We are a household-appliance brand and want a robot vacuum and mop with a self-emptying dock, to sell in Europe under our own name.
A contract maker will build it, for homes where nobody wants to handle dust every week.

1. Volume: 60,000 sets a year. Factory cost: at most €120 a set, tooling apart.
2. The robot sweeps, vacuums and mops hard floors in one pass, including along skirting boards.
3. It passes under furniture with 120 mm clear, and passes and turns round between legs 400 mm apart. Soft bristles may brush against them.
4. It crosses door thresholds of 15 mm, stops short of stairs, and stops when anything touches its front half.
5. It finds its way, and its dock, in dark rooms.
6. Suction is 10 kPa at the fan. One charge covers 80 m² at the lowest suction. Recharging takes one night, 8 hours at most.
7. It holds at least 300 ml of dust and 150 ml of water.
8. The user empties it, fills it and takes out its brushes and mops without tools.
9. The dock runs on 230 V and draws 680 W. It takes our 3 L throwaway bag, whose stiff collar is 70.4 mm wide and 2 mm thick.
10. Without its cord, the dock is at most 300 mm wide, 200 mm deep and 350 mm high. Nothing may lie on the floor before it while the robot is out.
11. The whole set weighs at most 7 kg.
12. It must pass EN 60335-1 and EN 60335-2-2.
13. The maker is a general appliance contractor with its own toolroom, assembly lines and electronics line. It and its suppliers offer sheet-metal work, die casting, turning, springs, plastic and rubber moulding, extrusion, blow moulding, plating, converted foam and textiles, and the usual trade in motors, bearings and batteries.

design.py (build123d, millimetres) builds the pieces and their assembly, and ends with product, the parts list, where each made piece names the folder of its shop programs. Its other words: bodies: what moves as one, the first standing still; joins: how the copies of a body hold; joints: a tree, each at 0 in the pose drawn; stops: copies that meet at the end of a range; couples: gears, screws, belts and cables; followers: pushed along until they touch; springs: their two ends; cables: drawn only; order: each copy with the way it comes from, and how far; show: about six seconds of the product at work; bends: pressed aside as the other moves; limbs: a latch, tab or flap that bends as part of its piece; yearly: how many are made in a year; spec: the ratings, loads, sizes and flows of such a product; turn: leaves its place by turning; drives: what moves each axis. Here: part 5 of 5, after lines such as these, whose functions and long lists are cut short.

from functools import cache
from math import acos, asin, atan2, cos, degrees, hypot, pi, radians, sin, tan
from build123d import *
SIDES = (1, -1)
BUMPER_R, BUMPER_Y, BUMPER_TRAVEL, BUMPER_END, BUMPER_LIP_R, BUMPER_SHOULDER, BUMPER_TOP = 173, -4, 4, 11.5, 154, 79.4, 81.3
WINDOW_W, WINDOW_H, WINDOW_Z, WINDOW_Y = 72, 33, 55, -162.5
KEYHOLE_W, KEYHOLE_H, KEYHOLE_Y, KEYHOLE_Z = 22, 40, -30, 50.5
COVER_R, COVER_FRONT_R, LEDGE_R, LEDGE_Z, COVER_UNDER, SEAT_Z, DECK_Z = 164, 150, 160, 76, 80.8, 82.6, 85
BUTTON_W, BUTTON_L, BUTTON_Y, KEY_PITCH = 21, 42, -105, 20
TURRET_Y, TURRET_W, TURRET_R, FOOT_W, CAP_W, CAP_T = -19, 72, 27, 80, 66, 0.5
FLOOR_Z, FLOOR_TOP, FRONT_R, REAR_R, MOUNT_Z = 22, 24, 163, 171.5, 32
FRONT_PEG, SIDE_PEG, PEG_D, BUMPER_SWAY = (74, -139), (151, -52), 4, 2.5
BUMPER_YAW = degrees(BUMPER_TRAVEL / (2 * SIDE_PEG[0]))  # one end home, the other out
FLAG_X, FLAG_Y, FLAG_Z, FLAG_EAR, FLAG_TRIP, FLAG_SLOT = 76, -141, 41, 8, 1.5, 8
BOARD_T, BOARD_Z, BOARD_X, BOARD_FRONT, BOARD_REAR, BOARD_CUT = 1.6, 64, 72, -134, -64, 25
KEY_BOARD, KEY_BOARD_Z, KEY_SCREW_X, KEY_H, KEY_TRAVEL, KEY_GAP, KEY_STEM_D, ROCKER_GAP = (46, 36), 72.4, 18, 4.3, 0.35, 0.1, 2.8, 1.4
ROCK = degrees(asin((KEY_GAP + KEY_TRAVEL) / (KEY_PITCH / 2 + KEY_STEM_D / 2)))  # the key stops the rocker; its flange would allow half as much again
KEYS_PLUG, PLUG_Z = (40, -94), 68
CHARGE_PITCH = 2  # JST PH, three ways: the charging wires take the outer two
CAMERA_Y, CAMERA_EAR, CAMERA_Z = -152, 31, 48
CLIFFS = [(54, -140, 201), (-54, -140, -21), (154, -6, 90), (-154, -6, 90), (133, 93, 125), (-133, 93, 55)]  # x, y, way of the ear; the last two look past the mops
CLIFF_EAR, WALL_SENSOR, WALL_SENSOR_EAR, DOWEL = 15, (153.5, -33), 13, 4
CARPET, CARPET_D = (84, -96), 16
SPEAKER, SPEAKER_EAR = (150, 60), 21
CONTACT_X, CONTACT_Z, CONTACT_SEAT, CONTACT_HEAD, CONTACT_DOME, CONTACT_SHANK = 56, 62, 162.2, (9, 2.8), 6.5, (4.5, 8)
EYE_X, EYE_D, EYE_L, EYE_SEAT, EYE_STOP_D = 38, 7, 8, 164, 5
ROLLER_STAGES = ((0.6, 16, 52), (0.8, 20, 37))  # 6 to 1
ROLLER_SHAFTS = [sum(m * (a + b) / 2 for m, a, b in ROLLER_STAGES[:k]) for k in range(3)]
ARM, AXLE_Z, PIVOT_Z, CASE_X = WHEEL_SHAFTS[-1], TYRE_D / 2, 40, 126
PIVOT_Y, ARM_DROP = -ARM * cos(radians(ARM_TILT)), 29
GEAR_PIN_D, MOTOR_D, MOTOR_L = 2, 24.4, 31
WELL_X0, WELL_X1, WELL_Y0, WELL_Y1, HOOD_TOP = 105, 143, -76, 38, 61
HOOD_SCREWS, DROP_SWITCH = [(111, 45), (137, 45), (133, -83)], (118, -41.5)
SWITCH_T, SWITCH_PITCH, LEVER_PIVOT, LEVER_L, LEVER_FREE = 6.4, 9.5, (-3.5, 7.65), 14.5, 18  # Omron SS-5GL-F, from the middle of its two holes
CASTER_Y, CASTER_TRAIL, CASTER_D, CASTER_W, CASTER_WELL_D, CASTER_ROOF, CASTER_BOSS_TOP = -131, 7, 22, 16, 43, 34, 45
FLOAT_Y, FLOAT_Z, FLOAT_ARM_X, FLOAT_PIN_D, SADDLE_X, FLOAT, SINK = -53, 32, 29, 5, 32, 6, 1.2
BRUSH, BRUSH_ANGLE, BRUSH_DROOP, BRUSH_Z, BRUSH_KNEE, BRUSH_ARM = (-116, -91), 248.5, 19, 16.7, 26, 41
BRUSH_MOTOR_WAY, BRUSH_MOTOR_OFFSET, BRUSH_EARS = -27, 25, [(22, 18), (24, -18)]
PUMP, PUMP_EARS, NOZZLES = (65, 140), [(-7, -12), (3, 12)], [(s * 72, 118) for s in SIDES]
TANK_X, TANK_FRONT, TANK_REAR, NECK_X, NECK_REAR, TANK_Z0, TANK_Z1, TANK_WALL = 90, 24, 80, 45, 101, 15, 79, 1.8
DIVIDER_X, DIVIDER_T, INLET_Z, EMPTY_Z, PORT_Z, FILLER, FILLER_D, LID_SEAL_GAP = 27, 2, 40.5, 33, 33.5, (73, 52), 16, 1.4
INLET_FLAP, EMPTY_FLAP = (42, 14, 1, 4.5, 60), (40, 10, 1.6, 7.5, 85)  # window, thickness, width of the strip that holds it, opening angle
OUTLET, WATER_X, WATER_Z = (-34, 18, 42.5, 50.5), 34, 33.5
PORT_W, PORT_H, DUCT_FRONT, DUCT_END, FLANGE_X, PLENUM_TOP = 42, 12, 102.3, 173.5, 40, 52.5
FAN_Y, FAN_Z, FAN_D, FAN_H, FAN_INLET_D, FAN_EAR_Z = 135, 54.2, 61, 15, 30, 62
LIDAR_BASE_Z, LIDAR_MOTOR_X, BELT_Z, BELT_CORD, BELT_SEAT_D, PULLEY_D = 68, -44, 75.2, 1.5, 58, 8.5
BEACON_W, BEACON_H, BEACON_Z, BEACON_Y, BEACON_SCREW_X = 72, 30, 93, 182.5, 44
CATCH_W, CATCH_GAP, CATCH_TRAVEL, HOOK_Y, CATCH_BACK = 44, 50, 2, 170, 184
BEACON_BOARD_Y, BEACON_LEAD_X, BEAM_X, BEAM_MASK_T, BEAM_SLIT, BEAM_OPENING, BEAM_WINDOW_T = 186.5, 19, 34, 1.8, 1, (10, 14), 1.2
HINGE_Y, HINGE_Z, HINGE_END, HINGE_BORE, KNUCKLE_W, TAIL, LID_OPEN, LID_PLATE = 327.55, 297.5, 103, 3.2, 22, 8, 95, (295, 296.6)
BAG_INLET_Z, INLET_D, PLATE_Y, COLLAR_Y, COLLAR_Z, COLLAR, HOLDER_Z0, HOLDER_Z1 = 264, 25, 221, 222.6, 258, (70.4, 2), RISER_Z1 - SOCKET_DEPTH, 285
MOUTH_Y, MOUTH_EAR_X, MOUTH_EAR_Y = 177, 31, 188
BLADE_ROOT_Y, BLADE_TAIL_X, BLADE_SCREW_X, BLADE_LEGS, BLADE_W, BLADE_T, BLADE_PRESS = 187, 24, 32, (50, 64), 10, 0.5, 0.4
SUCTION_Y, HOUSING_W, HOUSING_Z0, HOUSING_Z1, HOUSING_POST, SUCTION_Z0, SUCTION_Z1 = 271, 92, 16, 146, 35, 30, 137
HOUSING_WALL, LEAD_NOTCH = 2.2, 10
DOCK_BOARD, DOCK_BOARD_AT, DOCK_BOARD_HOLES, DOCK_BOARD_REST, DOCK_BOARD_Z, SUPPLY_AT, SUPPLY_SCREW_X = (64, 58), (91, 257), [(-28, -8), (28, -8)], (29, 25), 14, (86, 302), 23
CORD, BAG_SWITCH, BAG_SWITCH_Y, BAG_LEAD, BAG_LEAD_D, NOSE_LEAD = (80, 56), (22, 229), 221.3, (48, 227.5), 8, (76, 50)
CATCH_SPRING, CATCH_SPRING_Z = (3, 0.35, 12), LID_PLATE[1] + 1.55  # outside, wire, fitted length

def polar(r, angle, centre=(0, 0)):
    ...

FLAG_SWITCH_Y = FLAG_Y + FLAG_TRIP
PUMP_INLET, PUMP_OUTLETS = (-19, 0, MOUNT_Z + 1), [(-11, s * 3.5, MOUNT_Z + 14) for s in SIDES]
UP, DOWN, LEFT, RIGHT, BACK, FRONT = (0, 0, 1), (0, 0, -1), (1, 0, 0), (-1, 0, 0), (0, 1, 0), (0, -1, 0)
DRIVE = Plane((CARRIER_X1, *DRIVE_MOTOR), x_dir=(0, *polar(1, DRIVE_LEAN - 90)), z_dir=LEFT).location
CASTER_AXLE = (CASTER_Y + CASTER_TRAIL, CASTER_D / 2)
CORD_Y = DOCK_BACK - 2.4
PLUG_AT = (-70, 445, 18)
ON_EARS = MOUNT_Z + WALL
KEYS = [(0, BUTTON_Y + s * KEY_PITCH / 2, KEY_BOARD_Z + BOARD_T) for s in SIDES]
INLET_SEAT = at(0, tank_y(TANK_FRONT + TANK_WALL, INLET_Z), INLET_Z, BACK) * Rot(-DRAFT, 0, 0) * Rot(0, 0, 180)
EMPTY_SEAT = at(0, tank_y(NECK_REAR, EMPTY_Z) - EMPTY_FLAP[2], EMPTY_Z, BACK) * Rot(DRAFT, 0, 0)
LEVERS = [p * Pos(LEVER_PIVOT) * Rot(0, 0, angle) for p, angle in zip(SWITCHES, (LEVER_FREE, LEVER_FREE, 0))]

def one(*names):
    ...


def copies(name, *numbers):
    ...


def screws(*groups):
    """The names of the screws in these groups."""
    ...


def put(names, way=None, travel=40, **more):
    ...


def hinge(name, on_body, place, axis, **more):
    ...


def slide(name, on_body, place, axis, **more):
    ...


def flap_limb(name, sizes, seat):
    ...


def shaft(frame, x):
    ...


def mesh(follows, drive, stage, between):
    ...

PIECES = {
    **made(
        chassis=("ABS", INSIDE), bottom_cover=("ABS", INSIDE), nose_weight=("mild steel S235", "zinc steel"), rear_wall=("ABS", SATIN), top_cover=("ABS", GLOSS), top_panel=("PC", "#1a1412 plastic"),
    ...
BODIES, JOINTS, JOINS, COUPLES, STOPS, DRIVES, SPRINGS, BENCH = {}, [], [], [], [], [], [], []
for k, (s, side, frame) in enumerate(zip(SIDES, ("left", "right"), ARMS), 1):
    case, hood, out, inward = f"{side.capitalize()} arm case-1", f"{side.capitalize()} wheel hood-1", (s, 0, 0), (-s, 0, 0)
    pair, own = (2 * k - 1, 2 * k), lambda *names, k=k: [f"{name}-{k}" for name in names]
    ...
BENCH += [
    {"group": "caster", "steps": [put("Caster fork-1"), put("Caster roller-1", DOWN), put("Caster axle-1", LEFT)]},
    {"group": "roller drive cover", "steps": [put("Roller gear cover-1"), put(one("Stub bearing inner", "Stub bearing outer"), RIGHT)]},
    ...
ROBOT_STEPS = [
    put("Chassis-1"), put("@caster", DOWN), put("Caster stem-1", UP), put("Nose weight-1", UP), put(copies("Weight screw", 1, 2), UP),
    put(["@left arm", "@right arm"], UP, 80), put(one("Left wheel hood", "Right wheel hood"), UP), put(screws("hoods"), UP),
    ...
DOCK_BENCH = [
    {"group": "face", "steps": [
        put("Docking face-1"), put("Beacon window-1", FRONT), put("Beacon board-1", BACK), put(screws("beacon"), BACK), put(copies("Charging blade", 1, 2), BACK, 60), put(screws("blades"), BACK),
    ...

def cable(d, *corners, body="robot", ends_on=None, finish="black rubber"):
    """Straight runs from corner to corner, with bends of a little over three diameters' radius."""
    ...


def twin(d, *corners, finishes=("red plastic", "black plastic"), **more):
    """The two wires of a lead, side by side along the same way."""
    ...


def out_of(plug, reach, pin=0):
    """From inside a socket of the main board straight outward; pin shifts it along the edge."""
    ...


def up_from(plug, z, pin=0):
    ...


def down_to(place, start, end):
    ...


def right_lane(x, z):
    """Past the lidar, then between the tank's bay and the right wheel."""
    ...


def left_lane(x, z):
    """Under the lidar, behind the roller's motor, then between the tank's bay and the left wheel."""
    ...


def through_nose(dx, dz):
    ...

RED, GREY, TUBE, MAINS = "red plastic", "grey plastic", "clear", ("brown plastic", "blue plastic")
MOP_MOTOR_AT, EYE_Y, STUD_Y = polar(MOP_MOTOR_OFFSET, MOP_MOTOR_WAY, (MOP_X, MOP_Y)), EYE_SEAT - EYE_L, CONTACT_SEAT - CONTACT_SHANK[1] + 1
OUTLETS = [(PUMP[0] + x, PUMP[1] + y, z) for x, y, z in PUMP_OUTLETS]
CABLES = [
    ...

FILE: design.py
    *twin(1.1, *out_of("brush", 14), (-80, -130, 72), *down_to(polar(BRUSH_MOTOR_OFFSET, BRUSH_MOTOR_WAY, BRUSH), 72, 63)),
    *twin(1.4, *out_of("camera", 18), (0, CAMERA_Y, WINDOW_Z + 7), finishes=(RED, GREY)),
    # the three leads of the top cover are 140 long or more and lie in loops: they are plugged in with the cover held 70 above its place
    *twin(1.2, (KEY_BOARD[0] / 2, KEYS_PLUG[1], 76), (31, KEYS_PLUG[1], 76), (31, -128, 77), (55, -128, 77), (55, -82, 78), (KEYS_PLUG[0], -82, 78), *down_to(KEYS_PLUG, 78, 69.8), finishes=(RED, GREY)),
    *twin(1.1, *out_of("lidar", 6, 1.5), (-8, -51, 57), (-68, -51, 56), (-68, -41, 56), (-3, -43, 58), (-3, TURRET_Y - 13.7, 61.7), finishes=(RED, GREY)),
    *twin(0.9, *out_of("lidar", 5, -2), (-14, -55, 60), (-86, -52, 59), (-86, -38, 59), (LIDAR_MOTOR_X, -38, 60), (LIDAR_MOTOR_X, TURRET_Y - MOTOR_D / 2, 60)),
    *twin(1.2, *down_to((0, TURRET_Y), 83.5, LIDAR_BASE_Z + 3), body="lidar", finishes=(RED, GREY)),  # from the coupler's turning coil
    cable(2.6, *out_of("fan", 10), (-70, -46, 68), (-98, 8, 68), (-98, 89, 68), (-68, 89, 76), (-68, FAN_Y, 76), (-18, FAN_Y, 76)),
    *twin(1.2, *out_of("right mop", 8), *right_lane(-98, 63)[:2], (-MOP_MOTOR_AT[0], MOP_MOTOR_AT[1] - MOTOR_D / 2, 63)),
    cable(1.4, *out_of("charge", 7, -CHARGE_PITCH), *right_lane(-100, 72), (-78, 89, 74), (-78, 138, 74.4), *down_to((-CONTACT_X, STUD_Y), 74.4, CONTACT_Z + 2.2)),
    cable(1.4, *out_of("charge", 9, CHARGE_PITCH), (-62, -52, 70.2), *right_lane(-96, 72)[1:], (-75, 87, 72), (-75, 136, 74.6), (-40, STUD_Y + 1, 74.6), *down_to((CONTACT_X, STUD_Y), 74.6, CONTACT_Z + 2.2), finish=RED),
    cable(1.1, *out_of("homing", 6, -1), (-36, -56, 75), *right_lane(-100, 75), (-81, 91, 77), (-81, 128, 77), *down_to((-EYE_X, 151.5), 77, CONTACT_Z), (-EYE_X, EYE_Y, CONTACT_Z), finish=GREY),
    cable(1.1, *out_of("homing", 8, 1), (-36, -55, 77), *right_lane(-96, 77), (-72, 86, 78.5), (-72, 126, 78.5), (-24, 154.5, 77), (22, 155, 77), *down_to((EYE_X + 2, 151.5), 77, CONTACT_Z), (EYE_X + 2, EYE_Y, CONTACT_Z), finish=GREY),
    *twin(1.2, *out_of("left mop", 5), *left_lane(19, 60), (MOP_MOTOR_AT[0], MOP_MOTOR_AT[1] - MOTOR_D / 2, 62)),
    *twin(1, *out_of("pump", 5), *left_lane(14, 62), (97, 89, 65), (80, 89, 65), *down_to((PUMP[0] + 12, PUMP[1]), 65, PUMP_INLET[2] + 7.7)),
    *twin(0.9, *out_of("speaker", 5), *left_lane(10, 64), (98, SPEAKER[1], 72), *down_to(SPEAKER, 72, 66)),
    cable(1.2, *out_of("left flank", 12, -3), *down_to(CARPET, 50, MOUNT_Z), finish=GREY),
    cable(4, (WATER_X, DUCT_FRONT + 9, WATER_Z), (WATER_X - 1.5, PUMP[1], PUMP_INLET[2]), (PUMP[0] + PUMP_INLET[0], PUMP[1], PUMP_INLET[2]), finish=TUBE),
    cable(4, OUTLETS[1], (*OUTLETS[1][:2], 60), *down_to(NOZZLES[0], 60, MOUNT_Z - 1), finish=TUBE),
    cable(4, OUTLETS[0], (*OUTLETS[0][:2], 72), (22, 109, 72), (-50, 106.5, 72), *down_to(NOZZLES[1], 72, MOUNT_Z - 1), finish=TUBE),
    cable(6.5, (PLUG_AT[0], PLUG_AT[1] - 38, PLUG_AT[2]), (PLUG_AT[0], 364, 6), (CORD[0], 364, CORD[1]), (CORD[0], CORD_Y - 7, CORD[1]), body="dock"),
    *twin(2.3, (CORD[0], CORD_Y - 7, CORD[1]), (CORD[0], CORD_Y - 20, CORD[1]), *up_from("mains", CORD[1])[::-1], body="dock", finishes=MAINS),
    *twin(2, *up_from("supply", 46), *down_to((SUPPLY_AT[0] + 15, SUPPLY_AT[1]), 46, DOCK_BOARD_Z + 22), body="dock", finishes=MAINS),
    *twin(2.3, *up_from("motor", 42), *down_to((56, SUCTION_Y), 42, HOUSING_Z0 + LEAD_NOTCH / 2), *down_to((25, SUCTION_Y), HOUSING_Z0 + LEAD_NOTCH / 2, SUCTION_Z0 + 14), body="dock", finishes=MAINS),
    *twin(1.4, *up_from("19 V", 45), *down_to((SUPPLY_AT[0] - 14, SUPPLY_AT[1]), 45, DOCK_BOARD_Z + 22), body="dock"),
    *twin(1.3, *up_from("beacon", 33), *through_nose(-3, -3), (BEACON_LEAD_X, 205, BEACON_Z), (BEACON_LEAD_X, BEACON_BOARD_Y + BOARD_T, BEACON_Z), body="dock", finishes=(RED, GREY)),
    cable(1.4, *up_from("contacts", 33, -CHARGE_PITCH), *through_nose(2, -5), (BLADE_TAIL_X + 2.5, 198, CONTACT_Z), (BLADE_TAIL_X + 2.5, BLADE_ROOT_Y + BLADE_T, CONTACT_Z), body="dock", finish=RED),
    cable(1.4, *up_from("contacts", 36, CHARGE_PITCH), *through_nose(2, 1), (24, 192, 73), (12, 184.5, 73), (-12, 184.5, 73), (-BLADE_TAIL_X - 2.5, 198, 73),
          (-BLADE_TAIL_X - 2.5, 198, CONTACT_Z), (-BLADE_TAIL_X - 2.5, BLADE_ROOT_Y + BLADE_T, CONTACT_Z), body="dock"),
    # the bag switch's lead is 450 long and hangs in a loop: it is plugged in while the chamber is still above the shells
    *twin(1, *up_from("bag", 66), (110, 305, 70), (110, 305, 90), (112, 240, 95), (90, 240, 110), (62, 295, 115), *down_to(BAG_LEAD, 120, 185), *down_to((BAG_SWITCH[0] - 0.5, BAG_SWITCH_Y + SWITCH_T / 2), 210, BAG_SWITCH[1] - 6.4), body="dock"),
]

for s, side, front_cliff, side_cliff, rear_cliff in zip(SIDES, ("left", "right"), CLIFFS, CLIFFS[2:], CLIFFS[4:]):
    CABLES += [
        cable(2.4, *out_of(f"{side} wheel", 20.5), *down_to((s * 92.5, PIVOT_Y), PLUG_Z, PIVOT_Z + 9.7), ends_on=f"{side} arm"),
        *twin(0.9, *out_of(f"{side} wheel", 40, -4), *down_to((s * (DROP_SWITCH[0] + 0.5), DROP_SWITCH[1] + 5.2), 74, HOOD_TOP + SWITCH_T / 2 + 1.4)),
        cable(1.2, *out_of(f"{side} flank", 44, 1), (s * 150, -64, 70), *down_to((s * WALL_SENSOR[0], WALL_SENSOR[1]), 70, KEYHOLE_Z + 14), finish=GREY),
        cable(1.2, *out_of(f"{side} flank", 45, -1), (s * 151, -66, 72), *down_to(side_cliff[:2], 72, ON_EARS), finish=GREY),
        cable(1.2, *out_of(f"{side} flank", 41, 3), (s * 146, -64, 74), (s * 146, 60, 74), *down_to(rear_cliff[:2], 74, ON_EARS), finish=GREY),
        cable(1.2, *out_of(f"{side} nose", 8, -s), *down_to(front_cliff[:2], PLUG_Z, ON_EARS), finish=GREY),
        cable(1.2, *out_of(f"{side} nose", 4.5, s), *down_to((s * (FLAG_X - FLAG_SLOT / 2 - 2), FLAG_SWITCH_Y), PLUG_Z, FLAG_Z + 4), finish=GREY)]

SWITCH_NAMES = ("left drop switch", "right drop switch", "bag switch")
BODIES |= {
    "bumper": one("Bumper", "Bumper strip", "Front window") + copies("Side window", 1, 2) + screws("strip"),
    "caster": one("Caster fork", "Caster stem", "Caster axle"), "caster roller": one("Caster roller"),
    "carrier": one("Roller carrier", "Roller gear case", "Roller gear cover", "Roller motor", "Roller cap", "Roller bearing outer", "Roller guard", "Guard lip")
    + one("Socket bearing outer", "Stub bearing outer") + ["Gear pin-5"] + copies("Roller motor screw", 1, 2) + screws("drive", "drive cover"),
    "roller": one("Roller core", "Roller sleeve", "Drive plug", "Idle plug", "Roller pin", "Roller bearing inner", "Roller gear", "Socket bearing inner", "Stub bearing inner"),
    "roller idler": one("Roller idler"), "roller motor": one("Roller motor rotor", "Roller pinion"),
    "side brush": one("Brush hub", "Side brush", "Brush shaft") + ["Magnet-7"] + copies("Tuft", 1, 2, 3),
    "lidar": one("Lidar turntable", "Lidar head", "Lidar optics", "Lidar bearing inner", "Coupler rotor") + screws("optics"),
    "lidar motor": one("Lidar motor rotor", "Lidar pulley"), "fan": one("Fan rotor"), "suction": one("Suction rotor"),
    "lid": one("Lid", "Lid tray", "Lid seal", "Catch spring"), "catch": one("Lid catch"), "bag": one("Bag"),
    "button": one("Button"), "key 1": ["Key plunger-1"], "key 2": ["Key plunger-2"], **{name: [f"Switch lever-{k}"] for k, name in enumerate(SWITCH_NAMES, 1)}}
MOVING = {name for names in BODIES.values() for name in names}
FIXED = [name for step in ROBOT_STEPS + [s for group in BENCH for s in group["steps"]] for name in step["put"] if name[0] != "@" and name not in MOVING]

product = {
    "name": "Robot vacuum and mop with self-emptying dock",
    "yearly": 60000,
    "pieces": PIECES,
    "bodies": {"dock": one("Lower shell"), "robot": FIXED, **BODIES},
    "joins": JOINS + [[a + "-1", b + "-1", how] for a, b, how in (
        ("Turret cap", "Turret guard", "glue"), ("Front window", "Bumper", "glue"), ("Caster stem", "Caster fork", "press"), ("Caster axle", "Caster fork", "press"),
        ("Roller pinion", "Roller motor rotor", "press"), ("Roller sleeve", "Roller core", "press"), ("Drive plug", "Roller core", "glue"), ("Idle plug", "Roller core", "glue"),
        ("Roller pin", "Idle plug", "press"), ("Roller bearing inner", "Roller pin", "press"), ("Roller bearing outer", "Roller cap", "glue"), ("Roller guard", "Roller carrier", "snap"),
        ("Guard lip", "Roller guard", "glue"), ("Throat seal", "Throat frame", "glue"), ("Throat bellows", "Throat frame", "glue"), ("Side brush", "Brush hub", "overmould"),
        ("Socket bearing outer", "Roller gear case", "glue"), ("Socket bearing inner", "Roller gear", "press"), ("Stub bearing outer", "Roller gear cover", "glue"), ("Stub bearing inner", "Roller gear", "press"),
        ("Inlet seal", "Bag holder", "glue"), ("Motor filter", "Bag chamber", "press"), ("Barb", "Rear duct", "glue"), ("Duct seal", "Rear duct", "glue"),
        ("Exhaust duct", "Fan", "glue"), ("Exhaust foam", "Exhaust duct", "glue"), ("Water lid", "Tank", "weld"), ("Fan mount", "Rear duct", "glue"), ("Filler plug", "Water lid", "press"), ("Tank valve", "Tank", "glue"),
        ("Dust lid seal", "Dust lid", "glue"), ("Dust lid seal", "Tank", "press"), ("Inlet flap", "Tank", "snap"), ("Emptying flap", "Tank", "snap"), ("Bag grommet", "Bag chamber", "snap"),
        ("Battery plug", "Battery socket", "press"),  # its sprung contacts grip it, and the bottom cover keeps it in
        ("Lidar bearing outer", "Lidar base", "glue"), ("Lidar bearing inner", "Lidar turntable", "glue"), ("Lidar head", "Lidar turntable", "glue"), ("Lidar pulley", "Lidar motor rotor", "press"),
        ("Coupler stator", "Lidar base", "glue"), ("Coupler rotor", "Lidar turntable", "glue"), ("Carpet sensor", "Chassis", "glue"), ("Battery pad", "Bottom cover", "glue"),
        ("Fascia", "Upper shell", "snap"), ("Beacon window", "Docking face", "glue"), ("Lid tray", "Lid", "glue"), ("Lid seal", "Lid", "glue"), ("Mouth seal", "Suction elbow", "glue"),
        ("Riser", "Bag chamber", "glue"), ("Bag holder", "Riser", "glue"), ("Housing seal", "Motor housing", "glue"), ("Cord grip", "Lower shell", "snap"))]
    + [["Gear pin-5", "Roller gear case-1", "press"], ["Magnet-7", "Brush hub-1", "glue"], ["Magnet-7", "Brush shaft-1", "magnet"]] + [[f"Tuft-{k}", "Side brush-1", "overmould"] for k in (1, 2, 3)] + [[f"Foot-{k}", "Lower shell-1", "glue"] for k in (1, 2, 3, 4)]
    + [join for k, name in enumerate(screws("cover")[:4], 1) for join in ([f"Magnet-{k}", "Top panel-1", "glue"], [f"Magnet-{k}", name, "magnet"])],
    "joints": [
        # The robot only stands before the dock, and rolls anywhere on its wheels
        {**slide("drive off", "dock", (0, DUCT_END, PORT_Z), FRONT, range=[0, 400], loose=True), "moves": "robot"},
        *JOINTS,
        {**slide("bumper", "robot", (0, SIDE_PEG[1], FLOOR_Z), BACK, about=list(UP), range={"slide": [0, BUMPER_TRAVEL], "turn": [-BUMPER_YAW, BUMPER_YAW]}, after={"bumper.slide": BUMPER_TRAVEL / 2}), "type": "turn-slide"},
        hinge("caster", "robot", (0, CASTER_Y, CASTER_ROOF), UP), hinge("caster roller", "caster", (0, *CASTER_AXLE), LEFT),
        hinge("carrier", "robot", (0, FLOAT_Y, FLOAT_Z), LEFT, range=[-SINK, FLOAT], lifted=True, holds_by="load"),  # it rides on the roller
        *[hinge(name, "carrier", shaft(DRIVE, x), LEFT) for name, x in zip(("roller motor", "roller idler", "roller"), ROLLER_SHAFTS)],
        hinge("side brush", "robot", (*BRUSH, FLOOR_TOP), UP), hinge("fan", "robot", (0, FAN_Y, FAN_EAR_Z), UP),
        hinge("lidar", "robot", (0, TURRET_Y, LIDAR_BASE_Z), UP), hinge("lidar motor", "robot", (LIDAR_MOTOR_X, TURRET_Y, LIDAR_BASE_Z), UP),
        hinge("suction", "dock", (0, SUCTION_Y, SUCTION_Z1 - 40), UP),
        hinge("lid", "dock", (0, HINGE_Y, HINGE_Z), RIGHT, range=[0, LID_OPEN], holds_by="hand", after={"catch": CATCH_TRAVEL}),
        slide("catch", "lid", (0, HOOK_Y, HINGE_Z), BACK, range=[0, CATCH_TRAVEL]),
        slide("bag", "dock", (0, COLLAR_Y + 1, BAG_INLET_Z - 18), UP, range=[0, 140], comes_out=True, holds_by="hand", after={"catch": CATCH_TRAVEL, "lid": LID_OPEN}),
        *[hinge(name, body, p.position, p.z_axis.direction, range=ends) for name, p, body, ends in zip(SWITCH_NAMES, LEVERS, ("robot", "robot", "dock"), ([-LEVER_FREE, 0], [-LEVER_FREE, 0], [0, LEVER_FREE]))],
        hinge("button", "robot", (0, BUTTON_Y, COVER_UNDER), LEFT, range=[-ROCK, ROCK], holds_by="hand"),
        *[slide(f"key {k}", "robot", (x, y, z + 3), DOWN, range=[0, KEY_TRAVEL]) for k, (x, y, z) in enumerate(KEYS, 1)]],
    "followers": [{"joint": f"key {k}", "between": [f"Key plunger-{k}", "Button-1"], "toward": -1} for k in (1, 2)]
    + [{"joint": name, "between": [f"Switch lever-{k}", part], "toward": 1} for k, (name, part) in enumerate(zip(SWITCH_NAMES, one("Left arm case", "Right arm case", "Bag")), 1)],
    "limbs": [flap_limb("Inlet flap", INLET_FLAP, INLET_SEAT), flap_limb("Emptying flap", EMPTY_FLAP, EMPTY_SEAT)],
    "stops": STOPS + [{"joint": joint, "at": value, "between": one(a, b)} for joint, values, a, b in (
        ("bumper.slide", (0, BUMPER_TRAVEL), "Bumper strip", "Chassis"), ("carrier", (-SINK, FLOAT), "Roller carrier", "Chassis"), ("lid", (LID_OPEN,), "Lid", "Upper shell"),
        ("catch", (0, CATCH_TRAVEL), "Lid catch", "Lid"), ("bag", (0,), "Bag", "Bag chamber")) for value in values],
    "couples": COUPLES + [mesh("roller idler", "roller", ROLLER_STAGES[1], one("Roller idler", "Roller gear")), mesh("roller motor", "roller idler", ROLLER_STAGES[0], one("Roller pinion", "Roller idler")),
                          {"follows": "lidar motor", "drive": "lidar", "between": one("Lidar pulley", "Lidar turntable"), "belt": "Lidar belt-1"}],
    "springs": SPRINGS + [{"copy": "Catch spring-1", "from": ["catch", [0, CATCH_BACK - 6, CATCH_SPRING_Z]], "to": ["lid", [0, CATCH_BACK + 6, CATCH_SPRING_Z]]}],
    "bends": [one("Bumper spring", "Bumper"), one("Throat bellows", "Roller carrier"), one("Inlet seal", "Bag")] + [[f"Charging blade-{k}", f"Charging stud-{k}"] for k in (1, 2)]
    + [[tuft, part] for tuft in copies("Tuft", 1, 2, 3) for part in one("Roller guard", "Roller carrier")],
    "drives": DRIVES + [
        {"joint": "roller", "by": one("Roller motor", "Roller motor rotor"), "rated": 0.07, "peak": 0.25, "speed": 7800, "brake": False},
        {"joint": "side brush", "by": one("Brush gearmotor", "Brush shaft"), "rated": 0.04, "peak": 0.12, "speed": 1080, "brake": False},
        {"joint": "lidar", "by": one("Lidar motor", "Lidar motor rotor"), "rated": 0.004, "peak": 0.01, "speed": 1800, "brake": False},
        {"joint": "fan", "by": one("Fan", "Fan rotor"), "rated": 0.015, "peak": 0.02, "speed": 180000, "brake": False},
        {"joint": "suction", "by": one("Suction motor", "Suction rotor"), "rated": 0.11, "peak": 0.2, "speed": 210000, "brake": False}],
    "cables": CABLES,
    "order": BENCH + DOCK_BENCH + ROBOT_STEPS + [put("@dock", BACK, 60)],
    "show": [
        {"move": {"suction": 1440, "inlet flap": INLET_FLAP[4], "emptying flap": EMPTY_FLAP[4], "lidar": 360}, "seconds": 0.8, "steady": True},
        {"move": {"emptying flap": 0, "fan": 360}, "seconds": 0.2},
        {"move": {"drive off": 250, "left wheel": 409, "right wheel": 409, "caster roller": 1302, "side brush": 1080, "left mop": -900, "right mop": 900, "roller": 1800, "lidar": 1800, "fan": 3600}, "seconds": 2.6, "steady": True},
        {"move": {"bumper.slide": BUMPER_TRAVEL, "catch": CATCH_TRAVEL, "lidar": 2000, "side brush": 1200}, "seconds": 0.4},
        {"move": {"bumper.slide": 0, "lid": LID_OPEN, "lidar": 2520, "side brush": 1560, "left mop": -1260, "right mop": 1260}, "seconds": 1},
        {"move": {"drive off": 0, "left wheel": 0, "right wheel": 0, "caster roller": 0, "lid": 0, "lidar": 3600, "side brush": 2160}, "seconds": 1.6},
        {"move": {"catch": 0, "inlet flap": 0}, "seconds": 0.2}],
    "spec": {"grams": 6300, "volts": 230, "watts": 680,  # the mass is an estimate: 3.5 kg of robot and 2.8 kg of dock
             "flows": [{"of": "air", "in": [0, MOUTH_Y + 2, PORT_Z], "out": [0, COLLAR_Y + 15, BAG_INLET_Z], "bore": 10},
                       {"of": "air", "in": [0, TANK_REAR - 10, EMPTY_Z], "out": [0, DUCT_END - 5, PORT_Z], "open": {"emptying flap": EMPTY_FLAP[4]}, "shut": {"emptying flap": 0}, "bore": 8}]},
}
